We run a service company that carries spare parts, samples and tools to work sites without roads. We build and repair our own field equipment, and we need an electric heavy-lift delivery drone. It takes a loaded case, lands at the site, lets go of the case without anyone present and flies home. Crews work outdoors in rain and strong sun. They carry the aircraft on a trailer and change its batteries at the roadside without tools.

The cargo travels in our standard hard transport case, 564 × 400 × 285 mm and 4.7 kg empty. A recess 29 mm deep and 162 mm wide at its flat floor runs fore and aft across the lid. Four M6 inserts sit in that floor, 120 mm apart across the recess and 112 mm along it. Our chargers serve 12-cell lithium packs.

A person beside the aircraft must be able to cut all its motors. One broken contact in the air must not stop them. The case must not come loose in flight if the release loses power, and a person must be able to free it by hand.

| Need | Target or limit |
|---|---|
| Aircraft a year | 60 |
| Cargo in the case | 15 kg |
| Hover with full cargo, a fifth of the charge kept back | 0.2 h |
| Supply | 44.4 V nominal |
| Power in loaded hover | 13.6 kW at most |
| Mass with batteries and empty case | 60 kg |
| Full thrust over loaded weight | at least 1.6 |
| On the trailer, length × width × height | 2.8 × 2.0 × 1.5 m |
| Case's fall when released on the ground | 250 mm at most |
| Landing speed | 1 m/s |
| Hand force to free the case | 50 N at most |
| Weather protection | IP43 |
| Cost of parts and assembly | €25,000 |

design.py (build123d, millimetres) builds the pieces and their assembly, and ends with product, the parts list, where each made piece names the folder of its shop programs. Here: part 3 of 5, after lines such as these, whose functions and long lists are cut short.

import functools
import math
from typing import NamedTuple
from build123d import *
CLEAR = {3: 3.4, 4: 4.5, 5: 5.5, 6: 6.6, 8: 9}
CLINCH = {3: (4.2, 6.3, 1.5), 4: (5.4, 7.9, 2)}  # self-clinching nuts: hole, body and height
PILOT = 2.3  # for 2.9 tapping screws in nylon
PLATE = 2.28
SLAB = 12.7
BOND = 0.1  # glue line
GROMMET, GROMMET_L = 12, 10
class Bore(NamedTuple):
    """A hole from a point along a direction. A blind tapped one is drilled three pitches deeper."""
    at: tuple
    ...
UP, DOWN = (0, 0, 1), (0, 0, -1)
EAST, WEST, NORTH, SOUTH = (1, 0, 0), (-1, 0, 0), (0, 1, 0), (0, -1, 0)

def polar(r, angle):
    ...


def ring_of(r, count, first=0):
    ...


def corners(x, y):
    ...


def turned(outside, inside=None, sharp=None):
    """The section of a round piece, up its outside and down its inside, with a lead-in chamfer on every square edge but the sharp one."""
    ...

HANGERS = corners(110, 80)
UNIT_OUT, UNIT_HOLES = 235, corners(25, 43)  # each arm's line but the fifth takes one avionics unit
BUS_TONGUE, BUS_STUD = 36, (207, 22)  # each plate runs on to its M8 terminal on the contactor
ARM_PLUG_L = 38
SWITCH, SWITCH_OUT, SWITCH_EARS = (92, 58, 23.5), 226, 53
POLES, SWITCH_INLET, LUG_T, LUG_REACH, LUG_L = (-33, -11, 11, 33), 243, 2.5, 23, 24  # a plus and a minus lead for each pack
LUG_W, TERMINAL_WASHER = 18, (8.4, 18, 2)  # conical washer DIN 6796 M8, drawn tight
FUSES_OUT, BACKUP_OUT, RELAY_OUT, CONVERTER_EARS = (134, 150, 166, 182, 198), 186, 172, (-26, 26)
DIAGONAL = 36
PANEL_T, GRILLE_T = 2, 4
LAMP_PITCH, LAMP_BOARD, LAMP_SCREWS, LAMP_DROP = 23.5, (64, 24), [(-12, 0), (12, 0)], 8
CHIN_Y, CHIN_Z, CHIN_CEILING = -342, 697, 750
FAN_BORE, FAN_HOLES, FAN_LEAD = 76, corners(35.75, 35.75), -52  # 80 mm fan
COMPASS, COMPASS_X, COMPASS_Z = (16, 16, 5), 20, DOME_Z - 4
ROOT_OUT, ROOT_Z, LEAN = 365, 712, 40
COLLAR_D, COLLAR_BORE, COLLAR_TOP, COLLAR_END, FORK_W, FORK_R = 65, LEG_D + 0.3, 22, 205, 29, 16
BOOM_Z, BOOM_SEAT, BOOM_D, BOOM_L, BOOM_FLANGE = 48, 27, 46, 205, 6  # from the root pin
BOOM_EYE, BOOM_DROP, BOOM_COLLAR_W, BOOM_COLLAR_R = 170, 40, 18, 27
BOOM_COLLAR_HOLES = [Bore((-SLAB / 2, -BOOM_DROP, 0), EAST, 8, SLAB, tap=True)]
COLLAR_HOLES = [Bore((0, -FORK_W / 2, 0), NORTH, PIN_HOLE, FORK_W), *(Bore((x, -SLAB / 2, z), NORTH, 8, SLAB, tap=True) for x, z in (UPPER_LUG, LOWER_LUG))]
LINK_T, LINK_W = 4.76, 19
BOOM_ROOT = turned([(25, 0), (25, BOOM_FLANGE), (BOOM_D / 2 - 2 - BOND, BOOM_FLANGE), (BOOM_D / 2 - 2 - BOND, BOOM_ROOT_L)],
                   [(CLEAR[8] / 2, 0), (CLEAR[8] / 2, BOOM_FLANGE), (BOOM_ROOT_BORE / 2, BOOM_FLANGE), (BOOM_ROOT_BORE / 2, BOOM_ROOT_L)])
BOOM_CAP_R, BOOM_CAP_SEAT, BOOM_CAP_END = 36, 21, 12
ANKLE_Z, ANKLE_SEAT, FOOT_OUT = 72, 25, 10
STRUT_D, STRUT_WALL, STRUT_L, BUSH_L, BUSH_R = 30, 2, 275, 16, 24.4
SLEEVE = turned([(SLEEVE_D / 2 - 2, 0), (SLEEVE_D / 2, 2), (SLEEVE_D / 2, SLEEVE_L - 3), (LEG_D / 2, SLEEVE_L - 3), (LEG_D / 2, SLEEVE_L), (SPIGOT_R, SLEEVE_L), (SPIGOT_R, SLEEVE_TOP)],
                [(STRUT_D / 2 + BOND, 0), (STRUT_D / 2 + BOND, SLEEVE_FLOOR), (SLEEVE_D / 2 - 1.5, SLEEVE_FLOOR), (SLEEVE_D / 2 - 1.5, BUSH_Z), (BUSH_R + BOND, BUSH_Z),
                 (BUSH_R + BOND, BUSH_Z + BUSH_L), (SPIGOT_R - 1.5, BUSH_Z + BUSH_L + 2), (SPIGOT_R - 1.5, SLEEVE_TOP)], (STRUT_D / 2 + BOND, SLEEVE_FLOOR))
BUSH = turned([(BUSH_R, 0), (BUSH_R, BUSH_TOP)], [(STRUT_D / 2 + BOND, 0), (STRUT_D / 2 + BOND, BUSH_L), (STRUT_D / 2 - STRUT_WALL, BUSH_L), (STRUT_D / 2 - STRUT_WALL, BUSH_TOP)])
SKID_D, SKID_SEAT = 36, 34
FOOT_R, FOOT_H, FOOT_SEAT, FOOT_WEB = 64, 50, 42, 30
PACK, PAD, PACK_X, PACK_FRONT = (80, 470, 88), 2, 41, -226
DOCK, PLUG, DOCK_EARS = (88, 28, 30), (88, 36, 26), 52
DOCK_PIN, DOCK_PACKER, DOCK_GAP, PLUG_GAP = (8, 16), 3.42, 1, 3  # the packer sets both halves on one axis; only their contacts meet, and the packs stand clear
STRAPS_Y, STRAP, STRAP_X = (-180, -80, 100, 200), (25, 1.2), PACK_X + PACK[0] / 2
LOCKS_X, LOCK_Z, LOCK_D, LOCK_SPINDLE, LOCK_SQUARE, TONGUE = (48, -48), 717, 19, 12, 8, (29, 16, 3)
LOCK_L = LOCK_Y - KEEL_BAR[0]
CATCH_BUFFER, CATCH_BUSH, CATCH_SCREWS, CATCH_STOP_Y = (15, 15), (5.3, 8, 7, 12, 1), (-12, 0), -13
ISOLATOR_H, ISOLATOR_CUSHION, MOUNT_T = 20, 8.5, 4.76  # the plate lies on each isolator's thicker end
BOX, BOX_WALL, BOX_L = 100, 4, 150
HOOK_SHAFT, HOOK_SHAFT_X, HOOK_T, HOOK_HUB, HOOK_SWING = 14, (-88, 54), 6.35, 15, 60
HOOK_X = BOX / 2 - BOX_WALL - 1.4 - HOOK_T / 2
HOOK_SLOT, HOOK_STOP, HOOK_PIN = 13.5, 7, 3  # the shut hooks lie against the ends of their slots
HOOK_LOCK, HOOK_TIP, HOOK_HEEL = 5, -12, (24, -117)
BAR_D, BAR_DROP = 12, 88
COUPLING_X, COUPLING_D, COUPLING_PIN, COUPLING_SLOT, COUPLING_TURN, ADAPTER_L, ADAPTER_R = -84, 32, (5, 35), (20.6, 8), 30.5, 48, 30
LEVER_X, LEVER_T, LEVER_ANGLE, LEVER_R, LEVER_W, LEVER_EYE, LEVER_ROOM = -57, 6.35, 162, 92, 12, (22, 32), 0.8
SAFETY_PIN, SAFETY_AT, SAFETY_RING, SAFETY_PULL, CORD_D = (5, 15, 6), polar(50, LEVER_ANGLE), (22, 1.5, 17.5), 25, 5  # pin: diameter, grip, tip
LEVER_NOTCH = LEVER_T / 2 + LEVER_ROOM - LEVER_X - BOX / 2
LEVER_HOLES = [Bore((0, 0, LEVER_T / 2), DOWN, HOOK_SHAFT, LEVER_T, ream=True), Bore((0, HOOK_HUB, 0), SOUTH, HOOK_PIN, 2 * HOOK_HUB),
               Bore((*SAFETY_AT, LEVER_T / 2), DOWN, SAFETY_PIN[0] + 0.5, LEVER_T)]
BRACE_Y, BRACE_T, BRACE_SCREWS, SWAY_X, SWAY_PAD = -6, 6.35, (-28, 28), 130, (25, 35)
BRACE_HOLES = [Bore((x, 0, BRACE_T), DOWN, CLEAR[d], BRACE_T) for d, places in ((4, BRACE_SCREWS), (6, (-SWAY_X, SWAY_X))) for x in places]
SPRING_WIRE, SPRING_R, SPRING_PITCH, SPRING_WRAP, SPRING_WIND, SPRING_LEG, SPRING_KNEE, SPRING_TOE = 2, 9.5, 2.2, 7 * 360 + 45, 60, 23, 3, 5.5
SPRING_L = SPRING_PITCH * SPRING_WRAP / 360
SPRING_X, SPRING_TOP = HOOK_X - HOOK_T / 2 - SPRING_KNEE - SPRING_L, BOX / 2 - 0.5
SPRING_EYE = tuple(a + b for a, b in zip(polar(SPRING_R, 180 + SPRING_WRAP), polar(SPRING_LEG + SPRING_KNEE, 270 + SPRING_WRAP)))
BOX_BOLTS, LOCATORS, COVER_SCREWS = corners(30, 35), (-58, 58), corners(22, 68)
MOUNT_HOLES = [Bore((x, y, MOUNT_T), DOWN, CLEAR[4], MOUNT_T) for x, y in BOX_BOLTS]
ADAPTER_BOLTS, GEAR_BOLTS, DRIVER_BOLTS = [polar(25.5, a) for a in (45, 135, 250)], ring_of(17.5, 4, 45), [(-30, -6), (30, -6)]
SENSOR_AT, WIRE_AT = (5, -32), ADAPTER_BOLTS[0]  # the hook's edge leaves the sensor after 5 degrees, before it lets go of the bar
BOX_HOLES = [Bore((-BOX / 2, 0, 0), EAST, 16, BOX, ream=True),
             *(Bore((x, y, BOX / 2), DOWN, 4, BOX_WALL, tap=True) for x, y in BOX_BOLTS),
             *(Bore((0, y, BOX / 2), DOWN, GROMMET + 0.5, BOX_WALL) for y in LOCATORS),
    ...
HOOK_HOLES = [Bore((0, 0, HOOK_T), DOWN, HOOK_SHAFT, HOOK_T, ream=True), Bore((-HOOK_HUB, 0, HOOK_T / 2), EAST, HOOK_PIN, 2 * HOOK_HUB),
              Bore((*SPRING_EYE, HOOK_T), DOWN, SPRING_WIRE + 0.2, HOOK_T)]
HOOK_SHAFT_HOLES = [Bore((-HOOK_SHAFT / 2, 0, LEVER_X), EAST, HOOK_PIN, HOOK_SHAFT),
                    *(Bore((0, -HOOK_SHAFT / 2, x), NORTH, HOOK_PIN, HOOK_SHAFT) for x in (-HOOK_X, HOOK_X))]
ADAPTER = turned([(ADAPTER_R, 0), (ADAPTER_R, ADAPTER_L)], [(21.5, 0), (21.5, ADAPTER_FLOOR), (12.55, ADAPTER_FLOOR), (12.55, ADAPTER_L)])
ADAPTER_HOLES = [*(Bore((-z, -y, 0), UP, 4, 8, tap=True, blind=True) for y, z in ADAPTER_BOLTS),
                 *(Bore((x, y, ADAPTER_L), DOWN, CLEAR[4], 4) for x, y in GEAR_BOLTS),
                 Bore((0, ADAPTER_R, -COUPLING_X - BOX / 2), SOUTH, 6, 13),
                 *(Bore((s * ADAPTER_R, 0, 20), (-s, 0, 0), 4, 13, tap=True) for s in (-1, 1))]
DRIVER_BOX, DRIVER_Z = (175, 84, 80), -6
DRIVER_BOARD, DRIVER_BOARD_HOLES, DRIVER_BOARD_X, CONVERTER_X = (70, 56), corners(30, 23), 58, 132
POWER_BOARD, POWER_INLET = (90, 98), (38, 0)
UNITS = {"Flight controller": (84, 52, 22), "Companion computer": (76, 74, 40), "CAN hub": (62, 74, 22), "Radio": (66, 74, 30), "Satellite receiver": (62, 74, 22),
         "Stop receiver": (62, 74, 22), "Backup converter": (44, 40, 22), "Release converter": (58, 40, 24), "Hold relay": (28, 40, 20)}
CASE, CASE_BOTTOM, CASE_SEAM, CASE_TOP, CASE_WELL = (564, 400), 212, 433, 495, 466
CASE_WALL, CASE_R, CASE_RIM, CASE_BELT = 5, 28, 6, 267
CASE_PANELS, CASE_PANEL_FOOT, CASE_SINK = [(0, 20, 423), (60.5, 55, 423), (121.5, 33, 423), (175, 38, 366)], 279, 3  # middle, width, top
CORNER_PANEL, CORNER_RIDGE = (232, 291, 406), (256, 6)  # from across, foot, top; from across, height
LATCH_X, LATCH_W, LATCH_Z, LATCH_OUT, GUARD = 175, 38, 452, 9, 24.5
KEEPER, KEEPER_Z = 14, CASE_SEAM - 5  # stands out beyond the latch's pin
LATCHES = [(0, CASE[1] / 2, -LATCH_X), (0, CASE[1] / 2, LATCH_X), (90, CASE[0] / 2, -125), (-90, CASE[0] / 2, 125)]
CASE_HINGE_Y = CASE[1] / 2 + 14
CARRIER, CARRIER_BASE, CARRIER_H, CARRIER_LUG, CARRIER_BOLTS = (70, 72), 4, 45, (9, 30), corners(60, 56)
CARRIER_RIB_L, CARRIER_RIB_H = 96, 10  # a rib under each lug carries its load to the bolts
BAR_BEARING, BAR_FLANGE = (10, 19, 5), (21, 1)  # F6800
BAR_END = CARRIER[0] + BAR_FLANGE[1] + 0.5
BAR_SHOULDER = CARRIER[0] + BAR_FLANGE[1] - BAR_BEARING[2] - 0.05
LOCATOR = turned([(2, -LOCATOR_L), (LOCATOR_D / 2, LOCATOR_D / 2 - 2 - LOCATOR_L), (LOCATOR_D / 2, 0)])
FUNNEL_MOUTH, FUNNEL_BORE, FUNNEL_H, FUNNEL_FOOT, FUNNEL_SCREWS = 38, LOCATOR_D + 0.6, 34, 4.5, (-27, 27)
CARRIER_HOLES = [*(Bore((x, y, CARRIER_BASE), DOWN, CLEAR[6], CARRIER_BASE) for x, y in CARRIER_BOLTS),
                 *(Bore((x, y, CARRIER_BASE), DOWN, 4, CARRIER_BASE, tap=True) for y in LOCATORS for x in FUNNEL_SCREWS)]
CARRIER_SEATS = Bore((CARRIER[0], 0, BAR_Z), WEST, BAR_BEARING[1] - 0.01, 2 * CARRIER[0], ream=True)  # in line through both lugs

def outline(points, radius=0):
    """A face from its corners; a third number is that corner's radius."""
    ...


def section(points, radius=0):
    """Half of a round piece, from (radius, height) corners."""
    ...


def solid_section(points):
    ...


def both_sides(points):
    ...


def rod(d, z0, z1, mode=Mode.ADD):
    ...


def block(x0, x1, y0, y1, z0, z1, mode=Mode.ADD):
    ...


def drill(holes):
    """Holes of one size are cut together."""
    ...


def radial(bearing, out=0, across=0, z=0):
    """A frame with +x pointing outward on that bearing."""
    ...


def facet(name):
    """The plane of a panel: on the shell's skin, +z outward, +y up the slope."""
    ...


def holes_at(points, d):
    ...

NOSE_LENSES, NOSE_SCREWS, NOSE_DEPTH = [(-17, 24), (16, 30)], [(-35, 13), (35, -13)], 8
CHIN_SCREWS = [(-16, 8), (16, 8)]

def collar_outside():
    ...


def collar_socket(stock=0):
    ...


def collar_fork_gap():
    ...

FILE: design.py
def make_leg_collar():
    """Socket of the leg tube, with the root fork and a lug for each link; +z runs up the leg. The root bolt is a pin: its lock nut is only run up snug."""
    with BuildPart() as collar:
        add(collar_outside())
        add([collar_socket(), collar_fork_gap()], mode=Mode.SUBTRACT)
        drill(COLLAR_HOLES)
    return collar.part


def make_leg_boot():
    grip = COLLAR_D / 2 - 0.8
    folds = [(r, -24 - 12.5 * k - dz) for k in range(5) for r, dz in ((36, 0), (36, 2), (40, 4), (40, 10))]
    with BuildPart() as boot:
        revolve(section([(grip, -24), *folds, (36, -87), (grip, -87)]), Axis.Z)
    return boot.part


def make_boom_root():
    with BuildPart() as root:
        revolve(section(BOOM_ROOT), Axis.Z)
    return root.part


def boom_collar_face():
    with BuildSketch() as face:
        Circle(BOOM_COLLAR_R)
        add(outline(both_sides([(SLAB / 2, 0, 0), (SLAB / 2, -BOOM_DROP - 10, 2)])))
        fillet([v for v in face.vertices() if abs(math.hypot(v.X, v.Y) - BOOM_COLLAR_R) < 0.01 and v.Y < -1], 5)
        Circle(BOOM_D / 2 + BOND, mode=Mode.SUBTRACT)
    return face.face()


def make_boom_collar():
    with BuildPart() as collar:
        extrude(boom_collar_face(), BOOM_COLLAR_W / 2, both=True)
        drill(BOOM_COLLAR_HOLES)
    return collar.part


def boom_cap_outside():
    with BuildPart() as cap:
        revolve(solid_section([(BOOM_CAP_R + 0.3, -BOOM_CAP_SEAT), (BOOM_CAP_R - 0.3, BOOM_CAP_END, 2)]), Axis.Z)
    return cap.part


def boom_cap_room():
    r = BOOM_D / 2 + BOND
    with BuildPart() as room:
        revolve(solid_section([(r + 0.2, -BOOM_CAP_SEAT), (r, 0), (r - 1.2, 0), (r - 1.4, 9.5, 1)]), Axis.Z)
        revolve(section([(r + 2, -BOOM_CAP_SEAT), (BOOM_CAP_R - 1.9, -BOOM_CAP_SEAT), (BOOM_CAP_R - 2.5, 9.5, 1), (r + 2.3, 9.5, 1)]), Axis.Z)
    return room.part


def make_boom_cap():
    """Bumper on the boom's end; origin on the end of the tube."""
    with BuildPart() as cap:
        add(boom_cap_outside())
        add(boom_cap_room(), mode=Mode.SUBTRACT)
    return cap.part


def make_leg_sleeve():
    with BuildPart() as sleeve:
        revolve(section(SLEEVE), Axis.Z)
    return sleeve.part


def make_leg_strut():
    """Origin on its upper end."""
    with BuildPart() as strut:
        rod(STRUT_D, -STRUT_L, 0)
        rod(STRUT_D - 2 * STRUT_WALL, -STRUT_L, 0, Mode.SUBTRACT)
    return strut.part


def make_strut_bush():
    """Holds the strut's upper end in the sleeve, and its lip is the strut's stop."""
    with BuildPart() as bush:
        revolve(section(BUSH), Axis.Z)
    return bush.part


@functools.cache
def make_right_ankle():
    """Joins strut, skid tube and foot; origin where the axes of strut and skid tube meet, +x outward."""
    strut, skid = Rot(0, -LEAN, 0), Plane((0, 0, 0), z_dir=polar(1, 180 - DIAGONAL))
    sole = FOOT_SEAT - ANKLE_Z

    def body(inset):
        with BuildPart(mode=Mode.PRIVATE) as solid:
            Sphere(32.5 - inset)
            with Locations((FOOT_OUT, 0)):
                add(Solid.revolve(solid_section([(35 - 1.5 * inset, sole), (35 - 1.5 * inset, sole + 3 + inset), (21 - inset, 6)]), 360, Axis.Z))
            with Locations(strut):
                steps = [(29.5 - inset, 0), (29.5 - inset, 33), (25.5 - inset, 34), (25.5 - inset, 72 - inset)] if inset else [(29.5, 0), (29.5, 36), (26, 36), (26, 54), (25, 54), (25, 55.5), (27, 55.5), (27, 72)]
                add(Solid.revolve(solid_section(steps), 360, Axis.Z))
            split(bisect_by=Plane.XY.offset(sole + inset))
        return solid.part

    with BuildPart() as ankle:
        add(body(0))
        add(body(2.5), mode=Mode.SUBTRACT)
        web = Solid.make_box(120, 3, 80, Plane((-60, -1.5, sole)))
        add(body(1.5) & web)
        with Locations(strut):
            rod(STRUT_D + 5, ANKLE_SEAT - 3, 71)
        with Locations(skid):
            rod(SKID_D + 8, 21, SKID_SEAT + 44)
            rod(SKID_D - 3, 20, SKID_SEAT, Mode.SUBTRACT)
        with Locations((FOOT_OUT, 0)):
            rod(16, FOOT_WEB - ANKLE_Z, sole + 8)
            rod(7, FOOT_WEB - ANKLE_Z, FOOT_WEB - ANKLE_Z + 14, Mode.SUBTRACT)
        with Locations((FOOT_OUT, 19), (FOOT_OUT, -19)):  # the powder runs out here
            rod(9, sole, sole + 3, Mode.SUBTRACT)
        with Locations(strut):
            rod(STRUT_D + 2 * BOND, ANKLE_SEAT, 80, Mode.SUBTRACT)
        with Locations(skid):
            rod(SKID_D + 2 * BOND, SKID_SEAT, 100, Mode.SUBTRACT)
    return ankle.part


def make_left_ankle():
    with BuildPart() as ankle:
        add(mirror(make_right_ankle(), Plane.XZ, mode=Mode.PRIVATE))
    return ankle.part


FOOT_ROUND = 22


def foot_outside():
    with BuildPart() as foot:
        revolve(section([(0, 0, 0), (FOOT_R, 0, 12), (FOOT_R, FOOT_H, FOOT_ROUND), (0, FOOT_H, 0)]), Axis.Z)
        dimples = [(FOOT_R + 1.6, 15), (FOOT_R + 1.6, 25), *((FOOT_R - FOOT_ROUND + x, FOOT_H - FOOT_ROUND + z) for x, z in (polar(FOOT_ROUND + 1.6, 18), polar(FOOT_ROUND + 1.6, 46)))]
        with Locations(*((x, y, z) for row, (r, z) in enumerate(dimples) for x, y in ring_of(r, 24, 3.75 + 7.5 * (row % 2)))):
            Sphere(3, mode=Mode.SUBTRACT)
        rod(71, FOOT_SEAT, FOOT_H, Mode.SUBTRACT)
    return foot.part


def foot_hollows():
    with BuildPart() as hollows:
        revolve(section([(19, 0, 0), (51, 0, 0), (50, 36, 8), (20, 36, 8)]), Axis.Z)
        revolve(solid_section([(14, 0), (13, FOOT_WEB), (7.8, FOOT_WEB), (7.8, FOOT_SEAT)]), Axis.Z)
    return hollows.part


def make_foot():
    with BuildPart() as foot:
        add(foot_outside())
        add(foot_hollows(), mode=Mode.SUBTRACT)
    return foot.part


# Cargo release

def make_mount_plate():
    x, y = HANGERS[1]
    with BuildPart() as plate:
        with BuildSketch():
            add(outline(both_sides([(BOX / 2, -BOX_L / 2), (x + 20, -y - 24), (x + 20, -y + 18), (BOX / 2 + 6, -22), (BOX / 2 + 6, 22), (x + 20, y - 18), (x + 20, y + 24), (BOX / 2, BOX_L / 2)]), 10))
            holes_at(HANGERS, 16)
            holes_at([(0, LOCATORS[1])], GROMMET)
        extrude(amount=MOUNT_T)
        drill(MOUNT_HOLES)
    return plate.part


def hook_slots():
    return [outline([(x + s * HOOK_SLOT / 2, y) for s, y in ((-1, HOOK_STOP), (1, HOOK_STOP), (1, BOX_L / 2 + 8), (-1, BOX_L / 2 + 8))], 3.3) for x in (-HOOK_X, HOOK_X)]

def make_release_box():
    """A length of 100 x 100 x 4 tube."""
    with BuildPart() as box:
        with BuildSketch(Plane.XZ):
            Rectangle(BOX, BOX)
            Rectangle(BOX - 2 * BOX_WALL, BOX - 2 * BOX_WALL, mode=Mode.SUBTRACT)
        extrude(amount=BOX_L / 2, both=True)
        with BuildSketch(Plane.XY.offset(-BOX / 2)):
            add(hook_slots())
        extrude(amount=BOX_WALL, mode=Mode.SUBTRACT)
        drill(BOX_HOLES)
    return box.part


BOX_LAMPS, BOX_BUTTON = [(-32, 24), (-32, 8), (-32, -36)], (4, -9)


def box_cover(front):
    """Origin on the end of the box, +z outward."""
    inner = BOX - 2 * BOX_WALL - 0.5
    with BuildPart() as cover:
        with BuildSketch():
            RectangleRounded(BOX, BOX, 6)
        extrude(amount=3)
        chamfer(cover.edges().group_by(Axis.Z)[-1], 1.2)
        block(-30, 30, inner / 2 - 3, inner / 2 - 0.25, -6, 0)
        for x, y in COVER_SCREWS[:3:2]:
            block(x - 5, x + 5, -inner / 2 - 0.25, -inner / 2 + 9, -12, 0)
            with Locations(Plane((x, -BOX / 2, abs(y) - BOX_L / 2), z_dir=NORTH)):
                rod(PILOT, 0, 16, Mode.SUBTRACT)
        if front:
            with Locations(*BOX_LAMPS):
                rod(10.2, 0, 3, Mode.SUBTRACT)
            with Locations(BOX_BUTTON):
                rod(12.4, 0, 3, Mode.SUBTRACT)
            block(16, 38, -42, -26, 2, 3, Mode.SUBTRACT)
        else:
            for s in (-1, 1):  # the hooks swing out here
                block(s * (HOOK_X - 5), s * (HOOK_X + 4.5), -BOX / 2, -6, 0, 3, Mode.SUBTRACT)
    return cover.part


def make_front_cover():
    return box_cover(True)


def make_rear_cover():
    return box_cover(False)


def hook_face():
    """The throat's arc is set off from the shaft, so the load draws the hook shut and must be lifted 1 mm to leave; the ramp under the tip lets a rising bar push it aside."""
    centre = BAR_DROP * math.tan(math.radians(HOOK_LOCK))
    throat = math.hypot(centre, BAR_DROP) + BAR_D / 2
    root, tip = ((y, -math.sqrt(throat ** 2 - (y - centre) ** 2)) for y in (HOOK_STOP, HOOK_TIP))
    nose = (HOOK_TIP, tip[1] - 3.5)
    sole = (HOOK_TIP + nose[1] - HOOK_HEEL[1], HOOK_HEEL[1])
    with BuildSketch() as face:
        with BuildLine():
            Polyline((0, 0), (-9, -10), (HOOK_STOP, -41), root)
            RadiusArc(root, tip, throat)
            Polyline(tip, nose, sole, HOOK_HEEL, (22, -41), (13, 0), (0, 0))
        make_face()
        for corner, r in ((root, 5), (tip, 1.2), (nose, 3), (sole, 6), (HOOK_HEEL, 4)):
            fillet([v for v in face.vertices() if math.dist((v.X, v.Y), corner) < 0.01], r)
        Circle(HOOK_HUB)
    return face.face()


def make_cargo_hook():
    with BuildPart() as hook:
        extrude(hook_face(), HOOK_T, UP)
        drill(HOOK_HOLES)
    return hook.part


HOOK_SHAFT_D, GEAR_SHAFT, COUPLING_END = HOOK_SHAFT - 0.04, 12, -70
HOOK_SPINDLE = turned([(COUPLING_D / 2, HOOK_SHAFT_X[0]), (COUPLING_D / 2, COUPLING_END), (HOOK_SHAFT_D / 2, COUPLING_END), (HOOK_SHAFT_D / 2, HOOK_SHAFT_X[1])])
COUPLING = Bore((0, 0, HOOK_SHAFT_X[0]), UP, GEAR_SHAFT + 1, 11, blind=True)


def make_hook_shaft():
    """Each hook, and the hand lever, is pinned to it."""
    with BuildPart() as shaft:
        revolve(section(HOOK_SPINDLE), Axis.Z)
        with BuildSketch(Plane.XY.offset(HOOK_SHAFT_X[0])):
            Rectangle(COUPLING_SLOT[0], 2 * COUPLING_D, rotation=-COUPLING_TURN)
        extrude(amount=COUPLING_SLOT[1], mode=Mode.SUBTRACT)
        drill([COUPLING, *HOOK_SHAFT_HOLES])
    return shaft.part


def make_hook_spring():
    r, way = SPRING_WIRE / 2, Vector(*polar(1, 270 + SPRING_WRAP))
    start, eye = Vector(*polar(SPRING_R, 180 + SPRING_WRAP), SPRING_L), Vector(*SPRING_EYE, SPRING_L)
    with BuildPart() as spring:
        rod(2 * (SPRING_R + r) + 0.1, -r - 0.05, SPRING_L + r + 0.05)
        rod(2 * (SPRING_R - r) - 0.1, -SPRING_WIRE, SPRING_L + SPRING_WIRE, Mode.SUBTRACT)
        with Locations(Plane((-SPRING_R, 0, 0), z_dir=NORTH)):
            rod(SPRING_WIRE, 0, SPRING_TOP)
        with BuildLine() as leg:
            Line(start, start + way * SPRING_LEG)
            TangentArc(start + way * SPRING_LEG, eye + (0, 0, SPRING_KNEE), tangent=way)
            Line(eye + (0, 0, SPRING_KNEE), eye + (0, 0, SPRING_KNEE + SPRING_TOE))
        with BuildSketch(Plane(start, z_dir=way)):
            Circle(r)
        sweep(path=leg.wire())
    return spring.part


def lever_face():
    with BuildSketch() as face:
        with Locations(Rot(0, 0, LEVER_ANGLE)):
            Rectangle(LEVER_R, LEVER_W, align=(Align.MIN, Align.CENTER))
        for at, r in (((0, 0), HOOK_HUB), (SAFETY_AT, LEVER_W / 2 + 2), (polar(LEVER_R, LEVER_ANGLE), LEVER_EYE[1] / 2)):
            with Locations(at):
                Circle(r)
        fillet([v for v in face.vertices() if abs(abs(Vector(v).dot(Vector(polar(1, LEVER_ANGLE + 90)))) - LEVER_W / 2) < 0.01], 4)
        holes_at([polar(LEVER_R, LEVER_ANGLE)], LEVER_EYE[0])
    return face.face()


def make_hand_lever():
    with BuildPart() as lever:
        extrude(lever_face(), LEVER_T / 2, both=True)
        drill(LEVER_HOLES)
    return lever.part


def lever_notch():
    """The lever's way through adapter and cover, seen along their axis."""
    shut, wide, half, out = 270 - LEVER_ANGLE, 270 - LEVER_ANGLE - HOOK_SWING, LEVER_W / 2 + LEVER_ROOM, ADAPTER_R + 10
    first, last = Vector(polar(half, shut + 90)), Vector(polar(half, wide - 90))
    return outline([(p.X, p.Y) for p in (first, first + polar(out, shut), Vector(polar(out, (shut + wide) / 2)), last + polar(out, wide), last)])


def make_motor_adapter():
    with BuildPart() as adapter:
        revolve(section(ADAPTER), Axis.Z)
        extrude(lever_notch(), LEVER_NOTCH, mode=Mode.SUBTRACT)
        drill(ADAPTER_HOLES)
    return adapter.part


def make_sway_brace():
    """Deepest where it leaves the box."""
    with BuildPart() as brace:
        with BuildSketch():
            add(outline(both_sides([(BRACE_SCREWS[1] - 4, -7), (BOX / 2, -11), (SWAY_X + 8, -7), (SWAY_X + 8, 7), (BOX / 2, 11), (BRACE_SCREWS[1] - 4, 7)]), 5))
        extrude(amount=BRACE_T)
        drill(BRACE_HOLES)
    return brace.part


COVER_BOSS, MOTOR_LEAD_AT, MOTOR_LEAD_PAD = (6, 48), 62, 38
COVER_HEADS = [(7.6, 43, 129, 104), (4.4, 33, 90, 80), *((4.4, 33, 108, z) for z in (70, 77, 84))]  # diameter; radius, angle and place along the cover


def make_motor_cover():
    """The stepped black cylinder; origin on the side of the box."""
    with BuildPart() as cover:
        revolve(solid_section([(33, 0), (33, 88), (37, 88), (37, 92), (43, 94), (43, 118), (41, 119), (41, 152), (43, 153), (43, 180), (40, 182), (25, 182), (21, 186)]), Axis.Z)
        with Locations(Plane((COVER_BOSS[0], 0, COVER_BOSS[1]), z_dir=NORTH)):
            rod(44, 0, 40)
            rod(34, 38, 42)
        with Locations(Plane((0, 18, 8), z_dir=WEST)):
            rod(11, 0, 46)
        for d, r, angle, z in COVER_HEADS:  # screw heads, in one piece with the cover
            seat = Plane((*polar(r, angle), z), z_dir=(*polar(1, angle), 0))
            with Locations(seat):
                add(Solid.revolve(solid_section([(d / 2, -0.5), (d / 2, 0.8), (d / 2 - 0.8, 1.6)]), 360, Axis.Z))
            with BuildSketch(seat.offset(0.6)):
                RegularPolygon(d / 5, 6, major_radius=False)
            extrude(amount=1, mode=Mode.SUBTRACT)
        with Locations(Plane((0, 0, MOTOR_LEAD_AT), z_dir=SOUTH)):
            rod(20, 0, MOTOR_LEAD_PAD)
            rod(GROMMET, 0, MOTOR_LEAD_PAD, Mode.SUBTRACT)
        revolve(solid_section([(ADAPTER_R + 0.2, 0), (ADAPTER_R + 0.2, ADAPTER_L + 2), (31, ADAPTER_L + 3), (31, 92), (39, 97), (39, 180), (22, 180), (19, 183.5)]), Axis.Z, mode=Mode.SUBTRACT)
        extrude(lever_notch(), LEVER_NOTCH, mode=Mode.SUBTRACT)
        with Locations(Plane((0, 0, 20), z_dir=EAST)):
            rod(CLEAR[4], -40, 40, Mode.SUBTRACT)
    return cover.part


DRIVER_LID_SCREWS = [(DRIVER_BOX[0] / 2 + x, z) for x, z in corners(DRIVER_BOX[0] / 2 - 5, DRIVER_BOX[2] / 2 - 5)]
CONVERTER_SCREWS = [(CONVERTER_X, z) for z in CONVERTER_EARS]
LID_HOLE = (22, -12)
DRIVER_BOSS = 10 - DRIVER_BOX[1] / 2


def make_driver_box():
    """The flat block on the right, open at the rear; origin on the side of the release box."""
    w, d, h = DRIVER_BOX
    with BuildPart() as box:
        with BuildSketch(Plane.YZ):
            add(outline([(-d / 2, -h / 2, 5), (d / 2, -h / 2, 0), (d / 2, h / 2, 0), (-d / 2, h / 2, 5)]))
        extrude(amount=w)
        block(w - 5, w, -d / 2 - 2, d / 2, -h / 2 - 2, h / 2 + 2)
        block(3, 62, 14 - d / 2, 16 - d / 2, h / 2, h / 2 + 14)  # the ribbed block on top
        with Locations((32.5, 0)), GridLocations(11, 0, 6, 1):
            block(-2, 2, 6 - d / 2, 0, h / 2, h / 2 + 14)
        block(4, w - 2, 2 - d / 2, d / 2, 2 - h / 2, h / 2 - 2, Mode.SUBTRACT)
        with BuildSketch(Plane.XZ.offset(d / 2)):
            with Locations((w / 2 + 2, 0)):
                RectangleRounded(w - 30, h - 16, 3)
        extrude(amount=-0.6, mode=Mode.SUBTRACT)
        with Locations(*(Plane((x, d / 2, z), EAST, SOUTH) for x, z in DRIVER_LID_SCREWS)):
            rod(8, 0, 12)
            rod(PILOT, 0, 12, Mode.SUBTRACT)
        with Locations(*(Plane((x, DRIVER_BOSS, z), EAST, SOUTH) for x, z in [*((DRIVER_BOARD_X + x, z) for x, z in DRIVER_BOARD_HOLES), *CONVERTER_SCREWS])):
            rod(6.5, 0, 8.5)
            rod(PILOT, 0, 8.5, Mode.SUBTRACT)
        for (y, z), hole in [((0, 0), 20), (SENSOR_AT, 9), (WIRE_AT, GROMMET + 0.5), *((at, CLEAR[4]) for at in DRIVER_BOLTS)]:
            with Locations(Plane((0, y, z - DRIVER_Z), z_dir=EAST)):
                rod(hole, 0, 4, Mode.SUBTRACT)
        with Locations(*(Plane((w, y, z - DRIVER_Z), z_dir=WEST) for y, z in DRIVER_BOLTS)):  # vents, through which a driver reaches the two screws
            rod(5, 0, 2, Mode.SUBTRACT)
    return box.part


def make_driver_lid():
    with BuildPart() as lid:
        with BuildSketch():
            with Locations((DRIVER_BOX[0] / 2, 0)):
                RectangleRounded(DRIVER_BOX[0], DRIVER_BOX[2], 3)
            holes_at(DRIVER_LID_SCREWS, CLEAR[3])
            holes_at([LID_HOLE], GROMMET)
        extrude(amount=PANEL_T)
    return lid.part


LOCATOR_HOLE = Bore((0, 0, 0), DOWN, 6, 12, tap=True, blind=True)


def make_locating_pin():
    with BuildPart() as pin:
        revolve(section(LOCATOR), Axis.Z)
        drill([LOCATOR_HOLE])
    return pin.part


def carrier_faces():
    """The base, with a window under each hook, the two ribs that stand on it, and the lug on each rib."""
    with BuildSketch() as base:
        RectangleRounded(2 * CARRIER[0], 2 * CARRIER[1], 8)
        with Locations((-HOOK_X, 0), (HOOK_X, 0)):
            RectangleRounded(18, 70, 8.5, mode=Mode.SUBTRACT)
        RectangleRounded(44, 70, 8.5, mode=Mode.SUBTRACT)
    ribs, uprights = ([Pos(s * (CARRIER[0] - CARRIER_LUG[0] / 2), 0) * outline(corners(CARRIER_LUG[0] / 2, length / 2), 2) for s in (-1, 1)] for length in (CARRIER_RIB_L, CARRIER_LUG[1]))
    return base.face(), ribs, uprights


def make_case_carrier():
    base, ribs, uprights = carrier_faces()
    with BuildPart() as carrier:
        extrude(base, CARRIER_BASE, UP)
        for face in ribs:
            extrude(face, CARRIER_RIB_H)
        for face in uprights:
            extrude(face, CARRIER_H)
        drill([*CARRIER_HOLES, CARRIER_SEATS])
    return carrier.part


def bar_section(stock=0):
    journal = BAR_BEARING[0] / 2 + stock
    return turned([(journal, -BAR_END), (journal, -BAR_SHOULDER), (BAR_D / 2, -BAR_SHOULDER), (BAR_D / 2, BAR_SHOULDER), (journal, BAR_SHOULDER), (journal, BAR_END)])


def make_carrier_bar():
    """Turns in two ball bearings, so the hooks roll out from under the load."""
    with BuildPart() as bar:
        revolve(section(bar_section()), Axis.Z)
    return bar.part


def make_funnel():
    """Catches a locating pin from 17 mm aside."""
    throat = FUNNEL_H - (FUNNEL_MOUTH - FUNNEL_BORE) / 2 / math.tan(math.radians(30))
    with BuildPart() as funnel:
        with BuildSketch():
            SlotOverall(2 * FUNNEL_SCREWS[1] + 14, 25)
            holes_at([(x, 0) for x in FUNNEL_SCREWS], CLEAR[4])
        extrude(amount=FUNNEL_FOOT)
        revolve(solid_section([(12, 0), (12, throat), (FUNNEL_MOUTH / 2 + 2, FUNNEL_H - 1), (FUNNEL_MOUTH / 2 + 1.5, FUNNEL_H)]), Axis.Z)
        revolve(solid_section([(FUNNEL_BORE / 2, 0), (FUNNEL_BORE / 2, throat), (FUNNEL_MOUTH / 2, FUNNEL_H)]), Axis.Z, mode=Mode.SUBTRACT)
        block(-1.5, 1.5, 0, 14, 0, 1.5, Mode.SUBTRACT)  # drain
    return funnel.part


# The case, bought as it is

def case_plan(grow=0):
    return outline(corners(CASE[0] / 2 + grow, CASE[1] / 2 + grow), CASE_R + grow)


def case_sides():
    """A frame on each latch's place: +x outward from the wall."""
    return [radial(bearing, out, across) for bearing, out, across in LATCHES]


HINGES = [radial(180, CASE[1] / 2, x) for x in (-LATCH_X, LATCH_X)]


def case_panels():
    """The sunk panels of one long wall, with sloping edges; the outer two run round the corners."""
    wall, (start, foot, top) = Plane.XZ.offset(CASE[1] / 2), CORNER_PANEL
    with BuildPart() as panels:
        with BuildSketch(wall):
            for x, width, head in CASE_PANELS:
                with Locations(*{(s * x, (CASE_PANEL_FOOT + head) / 2) for s in (-1, 1)}):
                    RectangleRounded(width, head - CASE_PANEL_FOOT, 8)
            with Locations(*((s * (start + 40), (foot + top) / 2) for s in (-1, 1))):
                RectangleRounded(80, top - foot, 12)
        extrude(amount=-CASE_SINK, taper=45)
        with BuildSketch(wall), Locations(*((s * (start + 40), (foot + top) / 2) for s in (-1, 1))):
            RectangleRounded(80 - 2 * CASE_SINK, top - foot - 2 * CASE_SINK, 12 - CASE_SINK)
        extrude(amount=-2 * CASE_R)
        extrude(case_plan(-CASE_SINK), CASE_SEAM, mode=Mode.SUBTRACT)
    return panels.part


def corner_ridges():
    """One above and one below each corner panel."""
    start, height = CORNER_RIDGE
    with BuildPart() as ridges:
        for z in (CORNER_PANEL[1] - height - 2, CORNER_PANEL[2] + 2):
            extrude(Pos(0, 0, z) * case_plan(3), height)
        chamfer(ridges.edges().filter_by(Plane.XY), 2)
        block(-start, start, -CASE[1], CASE[1], 0, CASE_SEAM, Mode.SUBTRACT)
        block(-CASE[0], CASE[0], 2 * CASE_R - CASE[1] / 2, CASE[1] / 2 - 2 * CASE_R, 0, CASE_SEAM, Mode.SUBTRACT)
    return ridges.part


def make_case_base():
    with BuildPart() as base:
        extrude(Pos(0, 0, CASE_BOTTOM + 3) * case_plan(), CASE_SEAM - CASE_BOTTOM - 3)
        fillet(base.edges().group_by(Axis.Z)[0], 20)
        extrude(Pos(0, 0, CASE_SEAM - 5) * case_plan(CASE_RIM), 5)
        extrude(Pos(0, 0, CASE_BELT) * case_plan(CASE_RIM), 5, taper=40)
        with BuildSketch(Plane.YZ):
            add(outline([(y, z, r) for s in (-1, 1) for y, z, r in [(s * (CASE[1] / 2 + 4), CASE_BELT + 1, 0), (s * (CASE[1] / 2 + 4), CASE_BOTTOM, 20)][::-s]]))
        rib = extrude(amount=7, both=True, mode=Mode.PRIVATE)
        rib = rib.chamfer(2.8, None, [edge for edge in rib.edges() if abs(edge.center().X) > 6 and edge.center().Z < CASE_BELT])
        with Locations(*((s * x, 0) for s in (-1, 1) for x in (24, 96, 146, 203))):
            add(rib)
        with PolarLocations(0, 2):
            add(case_panels(), mode=Mode.SUBTRACT)
        add(corner_ridges())
        with Locations(*case_sides()):
            for s in (-1, 1):
                block(-3, 12, s * (GUARD - 4.5), s * (GUARD + 4.5), 372, CASE_SEAM - 1)
            block(-3, KEEPER, -GUARD, GUARD, KEEPER_Z, CASE_SEAM)
        with Locations(radial(90, CASE[0] / 2), radial(-90, CASE[0] / 2)):  # carrying handles, folded flat
            for s in (-1, 1):
                block(-3, 16, s * 62, s * 78, 262, 320)
            with Locations(Plane((17, 0, 288), z_dir=NORTH)):
                rod(18, -70, 70)
        block(-11, 11, -CASE[1] / 2 - 3, -CASE[1] / 2 + 1, 242, 254)  # pressure valve
        with Locations(*HINGES):
            block(-3, 14, -LATCH_W / 2, LATCH_W / 2, CASE_SEAM - 16, CASE_SEAM - 1)
            with Locations(Plane((CASE_HINGE_Y - CASE[1] / 2, 0, CASE_SEAM), z_dir=NORTH)):
                rod(14, -LATCH_W / 2, LATCH_W / 2)
                rod(5, -GUARD - 4, GUARD + 4)
        with BuildPart(mode=Mode.SUBTRACT) as room:
            extrude(Pos(0, 0, CASE_BOTTOM + 3 + CASE_WALL) * case_plan(-CASE_WALL), CASE_SEAM)
            fillet(room.edges().group_by(Axis.Z)[0], 20 - CASE_WALL)
    return base.part


def well_face(grow=0):
    return outline(both_sides([(88 + grow / 2, CASE_WELL - grow, 14 + grow), (116 + grow, CASE_TOP + 8, 0)]))


def case_well(grow=0):
    return Plane.XZ * well_face(grow)


def make_case_lid():
    with BuildPart() as lid:
        extrude(Pos(0, 0, CASE_SEAM) * case_plan(), CASE_TOP - CASE_SEAM)
        fillet(lid.edges().group_by(Axis.Z)[-1], 20)
        extrude(case_well(), CASE[1], both=True, mode=Mode.SUBTRACT)
        with BuildSketch(Plane.XZ):
            add(outline(both_sides([(CASE[0] / 2 + 3, CASE_SEAM, 0), (CASE[0] / 2 + 3, CASE_TOP + 4, 30)])))
            add(well_face(-4), mode=Mode.SUBTRACT)
        rib = extrude(amount=4, both=True, mode=Mode.PRIVATE)
        with Locations(*((0, y) for y in (-150, -90, 90, 150))):
            add(rib)
        with BuildSketch(Plane.YZ):
            add(outline(both_sides([(CASE[1] / 2 + 8, CASE_SEAM + 9, 0), (CASE[1] / 2 + 8, CASE_TOP + 5, 18)])))
        rib = extrude(amount=4.5, both=True, mode=Mode.PRIVATE)
        with Locations(*((x + s * GUARD, 0) for x in (-LATCH_X, LATCH_X) for s in (-1, 1))):
            add(rib)
        extrude(Pos(0, 0, CASE_SEAM) * case_plan(CASE_RIM), 5)
        with Locations(*case_sides()):
            for s in (-1, 1):
                block(-3, LATCH_OUT + 11, s * (GUARD - 4.5), s * (GUARD + 4.5), CASE_SEAM + 2, LATCH_Z + 12)
            with Locations(Plane((LATCH_OUT, 0, LATCH_Z), z_dir=NORTH)):
                rod(5.2, -GUARD - 5, GUARD + 5, Mode.SUBTRACT)
        with Locations(*case_sides()[:2]):
            block(-12, 6, -LATCH_W / 2, LATCH_W / 2, LATCH_Z + 8, CASE_TOP - 3)
        with BuildSketch(Plane.XZ.offset(28 - CASE[1] / 2)), Locations((-LATCH_X, CASE_TOP), (LATCH_X, CASE_TOP)):  # a low strap loop between each pair of studs
            add(outline(both_sides([(18, -1, 0), (14, 10, 6)])))
            add(outline(both_sides([(12, -1, 0), (10, 6, 3)])), mode=Mode.SUBTRACT)
        extrude(amount=4, both=True)
        with Locations(*HINGES):
            for s in (-1, 1):
                block(-3, 14, s * (GUARD - 4.5), s * (GUARD + 4.5), CASE_SEAM + 1, CASE_SEAM + 16)
                block(-22, -8, s * (GUARD - 3), s * (GUARD + 3), CASE_TOP, CASE_TOP + 16)
            with Locations(Plane((CASE_HINGE_Y - CASE[1] / 2, 0, CASE_SEAM), z_dir=NORTH)):
                for s in (-1, 1):
                    rod(14, s * (GUARD - 4.5), s * (GUARD + 4.5))
                rod(5.2, -GUARD - 5, GUARD + 5, Mode.SUBTRACT)
        with BuildPart(mode=Mode.SUBTRACT) as room:
            extrude(Pos(0, 0, CASE_SEAM) * case_plan(-CASE_WALL), CASE_TOP - CASE_SEAM - CASE_WALL)
            fillet(room.edges().group_by(Axis.Z)[-1], 20 - CASE_WALL)
            extrude(case_well(CASE_WALL), CASE[1], both=True, mode=Mode.SUBTRACT)
        with Locations(*CARRIER_BOLTS):
            rod(18, CASE_WELL - 16, CASE_WELL - 1)  # bosses with moulded-in inserts
            rod(6, CASE_WELL - 14, CASE_WELL, Mode.SUBTRACT)
    return lid.part


def make_case_latch():
    """Origin on its pin, +x outward. The tooth bears outboard of the pin, so the load turns the latch shut; to open, it passes over centre and squeezes the lid's seal by 0.5 mm."""
    catch, throat = KEEPER_Z - LATCH_Z, KEEPER - LATCH_OUT + 0.1
    side = [(-5, 5, 4), (11, 5, 4), (15, -8, 6), (15, -78, 4), (7, -78, 2), (throat, catch - 16, 0), (0.5, catch - 6, 0), (0.5, catch, 0), (throat, catch, 0), (throat, -12, 0), (-5, -6, 2)]
    with BuildPart() as latch:
        extrude(Plane.XZ * outline(side), LATCH_W / 2, both=True)
        with Locations(Plane((0, 0, 0), z_dir=NORTH)):
            rod(5, -GUARD - 4, GUARD + 4)
    return latch.part


def make_case_liner():
    with BuildPart() as liner:
        extrude(Pos(0, 0, CASE_BOTTOM + 3 + CASE_WALL) * case_plan(-CASE_WALL), 150)
        fillet(liner.edges().group_by(Axis.Z)[0], 21 - CASE_WALL)
        extrude(Pos(0, 0, CASE_BOTTOM + 33) * case_plan(-CASE_WALL - 20), 150, mode=Mode.SUBTRACT)
    return liner.part


# Boards

def board(size, holes):
    with BuildPart() as laminate:
        with BuildSketch():
            RectangleRounded(*size, 2)
            holes_at(holes, 3.2)
        extrude(amount=1.6)
    return laminate.part


def make_power_board():
    return board(POWER_BOARD, UNIT_HOLES)


def make_release_board():
    return board(DRIVER_BOARD, DRIVER_BOARD_HOLES)


def make_lamp_board():
    return board(LAMP_BOARD, LAMP_SCREWS)


# Bought units and standard parts

HEADS = {"ISO4762": {3: (5.5, 3, 2.5), 4: (7, 4, 3), 5: (8.5, 5, 4), 6: (10, 6, 5), 8: (13, 8, 6)},
         "ISO7380": {3: (5.7, 1.65, 2), 4: (7.6, 2.2, 2.5), 5: (9.5, 2.75, 3), 6: (10.5, 3.3, 4), 8: (14, 4.4, 5)},
         "TAPPING": {2.9: (5.5, 2.4, 2)}}


@functools.cache
def make_screw(name):
    kind, size = name.split()
    d, length = (float(v) for v in size.lstrip("M").split("x"))
    with BuildPart() as screw:
        if kind == "ISO4026":
            rod(d, -length, 0)
            top, key = 0, d / 2
        else:
            across, top, key = HEADS[kind][d]
            crown = [(across / 2, 0.9 * top), (0.45 * across, top)] if kind == "ISO4762" else [(across / 2, 0.2 * top), (0.42 * across, 0.6 * top), (0.25 * across, top)]
            tip = [(0.3, -length), (d / 2, 2.3 - length)] if kind == "TAPPING" else [(0.4 * d, -length), (d / 2, 0.1 * d - length)]
            revolve(solid_section([*tip, (d / 2, 0), (across / 2, 0), *crown]), Axis.Z)
        with BuildSketch(Plane.XY.offset(top)):
            RegularPolygon(key / 2, 6, major_radius=False)
        extrude(amount=-0.55 * (top or d), mode=Mode.SUBTRACT)
    return screw.part


def make_nut(d, across, height, collar=0):
    with BuildPart() as nut:
        with BuildSketch():
            RegularPolygon(across / 2, 6, major_radius=False)
        extrude(amount=height)
        if collar:
            rod(0.92 * across, height, height + collar)
        rod(d, 0, height + collar, Mode.SUBTRACT)
    return nut.part


def round_part(profile, bore=0):
    with BuildPart() as part:
        revolve(solid_section(profile), Axis.Z)
        if bore:
            rod(bore, profile[0][1], profile[-1][1], Mode.SUBTRACT)
    return part.part


def make_clinch_nut(d):
    shank, body, height = CLINCH[d]
    return round_part([(shank / 2, -0.9), (shank / 2, 0), (body / 2, 0), (body / 2, height)], d)


def ring(inside, outside, height):
    return round_part([(outside / 2, 0), (outside / 2, height)], inside)


def make_bar_bearing_outer_ring():
    (_, outside, width), (flange, rim) = BAR_BEARING, BAR_FLANGE
    return round_part([(outside / 2, 0), (outside / 2, width - rim), (flange / 2, width - rim), (flange / 2, width)], 13)


def panel_fitting(profile, thread=12, stem=12):
    return round_part([(thread / 2, -stem), (thread / 2, 0), *profile])


def make_standoff(d, across, length, stud):
    with BuildPart() as post:
        with BuildSketch():
            RegularPolygon(across / 2, 6, major_radius=False)
        extrude(amount=length)
        rod(d, -stud, 0)
        rod(d, length - min(2.5 * d, length - 2), length, Mode.SUBTRACT)
    return post.part


def make_buffer(size, d, stud=0):
    """A rubber buffer with a hole in its top, tapped one diameter deep."""
    with BuildPart() as buffer:
        rod(size[0], 0, size[1])
        if stud:
            rod(d, -stud, 0)
        rod(d, size[1] - d, size[1], Mode.SUBTRACT)
    return buffer.part


def make_catch_bush():
    bore, outside, length, flange, rim = CATCH_BUSH
    return round_part([(outside / 2, 0), (outside / 2, length), (flange / 2, length), (flange / 2, length + rim)], bore)


def make_safety_pin():
    """Origin under its shoulder."""
    (d, grip, tip), (across, wire, middle) = SAFETY_PIN, SAFETY_RING
    with BuildPart() as pin:
        revolve(solid_section([(d / 2 - 0.75, -grip - tip), (d / 2, 0.75 - grip - tip), (d / 2, 0), (4, 0), (4, 2), (d / 2, 2), (d / 2, 10)]), Axis.Z)
        with Locations(Plane((0, 0, middle), z_dir=EAST)):
            Torus((across - wire) / 2, wire / 2)
    return pin.part


def make_whip_aerial():
    with BuildPart() as aerial:
        add(panel_fitting([(11, 0), (11, 28)]))
        with Locations(Plane((0, 0, 42), z_dir=SOUTH)):
            rod(37, -8, 8)
            rod(8, -10, 10)
        with Locations((14, 0)):
            rod(20, 24, 48)
            rod(6, 48, 330)
    return aerial.part


def unit_sockets(name):
    """Two rows of sockets on the inner face; the flight controller has them on the outer one too."""
    w, d, _ = UNITS[name]
    count = (d - 8) // 11
    return [(s * (w / 2 - 4), 11 * (k - (count - 1) / 2), z) for s in ((-1, 1) if name == "Flight controller" else (-1,)) for z in (7, 15) for k in range(count)]


def avionics_case(name, ears, fins=0):
    """A bought box with two or four screw ears."""
    w, d, h = UNITS[name]
    with BuildPart() as unit:
        with BuildSketch():
            RectangleRounded(w, d, 4)
        extrude(amount=h)
        chamfer(unit.edges().group_by(Axis.Z)[-1], 1.5)
        with BuildSketch():
            with Locations(*((x, y - math.copysign(6, y)) for x, y in ears)):
                SlotOverall(22, 10, rotation=90)
            holes_at(ears, CLEAR[3])
        extrude(amount=3)
        with Locations(*((x + math.copysign(2, x), y, z) for x, y, z in unit_sockets(name))):
            Box(4, 8, 5.2, mode=Mode.SUBTRACT)
        if fins:
            with GridLocations(0, 6, 1, fins):
                block(-w, w, -1.8, 1.8, h - 9, h, Mode.SUBTRACT)
    return unit.part


def terminal_block(size, ears, terminals=()):
    w, d, h = size
    with BuildPart() as unit:
        with BuildSketch():
            RectangleRounded(w, d, 3)
        extrude(amount=h)
        with BuildSketch():
            SlotOverall(2 * ears + 12, 12)
            holes_at([(-ears, 0), (ears, 0)], CLEAR[4])
        extrude(amount=4)
        drill([Bore((x, y, h), DOWN, 8, 14, blind=True) for x, y in terminals])
    return unit.part


def dock_half(size, way, mode):
    """The frame's half has the four pins; the packs' half hides its live contacts in bores."""
    with BuildPart() as half:
        add(terminal_block(size, DOCK_EARS))
        with Locations(*(Plane((x, way * size[1] / 2, size[2] / 2), z_dir=NORTH) for x in POLES)):
            rod(DOCK_PIN[0] + 0.4 * (mode == Mode.SUBTRACT), 0, DOCK_PIN[1], mode)
    return half.part


SWITCH_OUTLETS = [(s * BUS_STUD[1], SWITCH_OUT - BUS_STUD[0]) for s in (-1, 1)]
SWITCH_INLETS = [(x, SWITCH_OUT - SWITCH_INLET) for x in POLES]


def make_cable_lug():
    """Origin under its eye; the barrel points down beside the contactor."""
    with BuildPart() as lug:
        with BuildSketch():
            with Locations((0, -LUG_REACH / 2)):
                SlotCenterToCenter(LUG_REACH, LUG_W, rotation=90)
            holes_at([(0, 0)], 8.4)
        extrude(amount=LUG_T)
        with Locations((0, -LUG_REACH)):
            rod(14, -LUG_L, 0)
    return lug.part


def make_drawer_lock():
    """Origin under its flange, +z outward."""
    return round_part([(LOCK_D / 2, 1 - LOCK_L), (LOCK_D / 2, 0), (14, 0), (13, 3)], LOCK_SPINDLE + 0.1)


def make_lock_wing():
    with BuildPart() as wing:
        rod(LOCK_SPINDLE, -LOCK_L, 3.05)
        rod(18, 3.05, 7)
        extrude(Plane.XZ * outline([(-16, 7, 0), (16, 7, 0), (16, 21, 6), (-16, 21, 6)]), 2.5, both=True)
        block(-LOCK_SQUARE / 2, LOCK_SQUARE / 2, -LOCK_SQUARE / 2, LOCK_SQUARE / 2, 0.2 - LOCK_L - TONGUE[2], -LOCK_L)
        rod(5, -LOCK_L - TONGUE[2], 11 - LOCK_L, Mode.SUBTRACT)
    return wing.part


def make_lock_tongue():
    reach, width, thickness = TONGUE
    with BuildPart() as tongue:
        with BuildSketch(Plane.XY.offset(-LOCK_L)):
            add(outline([(-width / 2, -width / 2), (reach, -width / 2), (reach, width / 2), (-width / 2, width / 2)], 3))
            Rectangle(LOCK_SQUARE + 0.1, LOCK_SQUARE + 0.1, mode=Mode.SUBTRACT)
        extrude(amount=-thickness)
    return tongue.part


def make_compass():
    with BuildPart() as module:
        Box(*COMPASS, align=(Align.CENTER, Align.CENTER, Align.MIN))
    return module.part


def make_fuse_holder():
    with BuildPart() as holder:
        block(-6, 6, -16, 16, 0, 14)
        block(-2, 2, -5.5, 5.5, 14, 20)
    return holder.part


def make_arm_plug():
    """A mated pair of sleeved bullet plugs; the origin is on its tag, which lies on the bus plate."""
    with BuildPart() as plug:
        with Locations(Plane((0, 0, 1), z_dir=EAST)):
            rod(10, 0, ARM_PLUG_L)
        block(-10, 0, -3, 3, 0, 2)
    return plug.part


def make_nose_camera():
    with BuildPart() as camera:
        with BuildSketch(Plane.XY.offset(-NOSE_DEPTH)):
            RectangleRounded(62, 36, 4)
        extrude(amount=-18)
        with BuildSketch(Plane.XY.offset(-NOSE_DEPTH)):
            RectangleRounded(78, 36, 3)
            holes_at(NOSE_SCREWS, CLEAR[3])
        extrude(amount=-2)
        for x, d in NOSE_LENSES:
            with Locations((x, 0)):
                rod(d, -NOSE_DEPTH, 6)
                rod(d - 8, 4, 6, Mode.SUBTRACT)
    return camera.part


def make_chin_camera():
    """A ball camera in its yoke; origin in the middle of the ball."""
    top = CHIN_CEILING - CHIN_Z
    with BuildPart() as camera:
        Sphere(31)
        with Locations(Plane((0, 0, 0), z_dir=SOUTH)):
            rod(64, 0, 24)
            rod(56, 24, 32)
            rod(46, 29, 32, Mode.SUBTRACT)
        rod(56, top - 10, top)
        block(-28, 28, -10, 10, 18, top - 8)
        with Locations(*CHIN_SCREWS):
            rod(3, top - 8, top, Mode.SUBTRACT)
    return camera.part


def make_rocker():
    with BuildPart() as switch:
        block(-11, 11, -22, 22, -18, 0)
        block(-14, 14, -25, 25, 0, 2)
        extrude(Plane.YZ * outline([(-19, 2), (19, 2), (19, 8), (0, 4), (-19, 4)]), 8, both=True)
        for s in (-1, 1):  # spring barbs
            block(-4, 4, s * 22, s * 22.6, -PANEL_T - 3, -PANEL_T - 0.05)
    return switch.part


def make_fan():
    with BuildPart() as fan:
        with BuildSketch(Plane.XY, Plane.XY.offset(21)):
            RectangleRounded(80, 80, 4)
        extrude(amount=4)
        rod(79.6, 0, 25)
        rod(FAN_BORE, 0, 25, Mode.SUBTRACT)
        rod(35, 0, 25)
        with PolarLocations(0, 4):
            block(15, 39, -2, 2, 22, 25)
        with PolarLocations(26.5, 7), Locations(Pos(0, 0, 11) * Rot(40, 0, 0)):
            Box(20, 19, 1.2)
        with Locations(*FAN_HOLES):
            rod(7.5, 0, 25)
            rod(4.3, 0, 25, Mode.SUBTRACT)
    return fan.part


def make_battery_pack():
    with BuildPart() as pack:
        Box(*PACK, align=(Align.CENTER, Align.CENTER, Align.MIN))
        fillet(pack.edges(), 4)
    return pack.part


def make_battery_pad():
    with BuildPart() as pad:
        with BuildSketch():
            RectangleRounded(PACK[0] - 10, PACK[1] - 10, 5)
        extrude(amount=PAD)
    return pad.part


def make_battery_strap():
    with BuildPart() as strap:
        with BuildSketch(Plane.XZ):
            for grow, mode in ((STRAP[1], Mode.ADD), (0, Mode.SUBTRACT)):
                add(outline(both_sides([(STRAP_X + grow, -PLATE - grow, 0.5 + grow), (STRAP_X + grow, PAD + PACK[2] + grow, 4 + grow)])), mode=mode)
        extrude(amount=STRAP[0] / 2, both=True)
    return strap.part

def make_carrying_strap():
    """The second hand hold, over the drawer's centre of weight."""
    width, thickness = STRAP
    with BuildPart() as strap:
        block(-width / 2, width / 2, STRAPS_Y[1] - width / 2, STRAPS_Y[2] + width / 2, 0, thickness)
    return strap.part


def make_gear_motor():
    """Planetary gear motor 42 with its encoder; origin on the front face, shaft toward +z."""
    with BuildPart() as motor:
        revolve(solid_section([(16, -130), (16, -115), (18, -115), (18, -58), (21, -58), (21, 0), (12.5, 0), (12.5, 2.5)]), Axis.Z)
        rod(GEAR_SHAFT + 0.06, -10, 2.5, Mode.SUBTRACT)
        with Locations(*GEAR_BOLTS):
            rod(4, -8, 0, Mode.SUBTRACT)
    return motor.part


def make_gear_motor_shaft():
    with BuildPart() as shaft:
        rod(GEAR_SHAFT, -10, 20)
        drill([Bore((0, -GEAR_SHAFT / 2, COUPLING_X + BOX / 2 + ADAPTER_L), NORTH, COUPLING_PIN[0] + 0.03, GEAR_SHAFT)])  # the pin slips in, with retaining compound
    return shaft.part


def make_lanyard_tag():
    with BuildPart() as tag:
        revolve(solid_section([(23, -4), (24, -3), (24, 3), (23, 4)]), Axis.Z)
        rod(38, 3, 4, Mode.SUBTRACT)
        block(-16, 16, -3, 3, 3, 6)
    return tag.part


# Where each copy stands

FLIP = Rot(180, 0, 0)
UPRIGHT = Plane.XZ.location
OUTWARD = Plane.YZ.location


def at_each(frames, *places):
    return [frame * place for frame in frames for place in places]


def spots(points, z=0, turn=Location()):
    return [Pos(x, y, z) * turn for x, y in points]


def aim(point, way):
    return Plane(point, z_dir=way).location


def panels(*names):
    return [facet(name).offset(BOND).location for name in names]


def link_place(ends, hand):
    (x0, y0), (x1, y1) = ends
    return Pos(x0, y0, hand * (SLAB + LINK_T) / 2 - LINK_T / 2) * Rot(0, 0, math.degrees(math.atan2(y1 - y0, x1 - x0)))
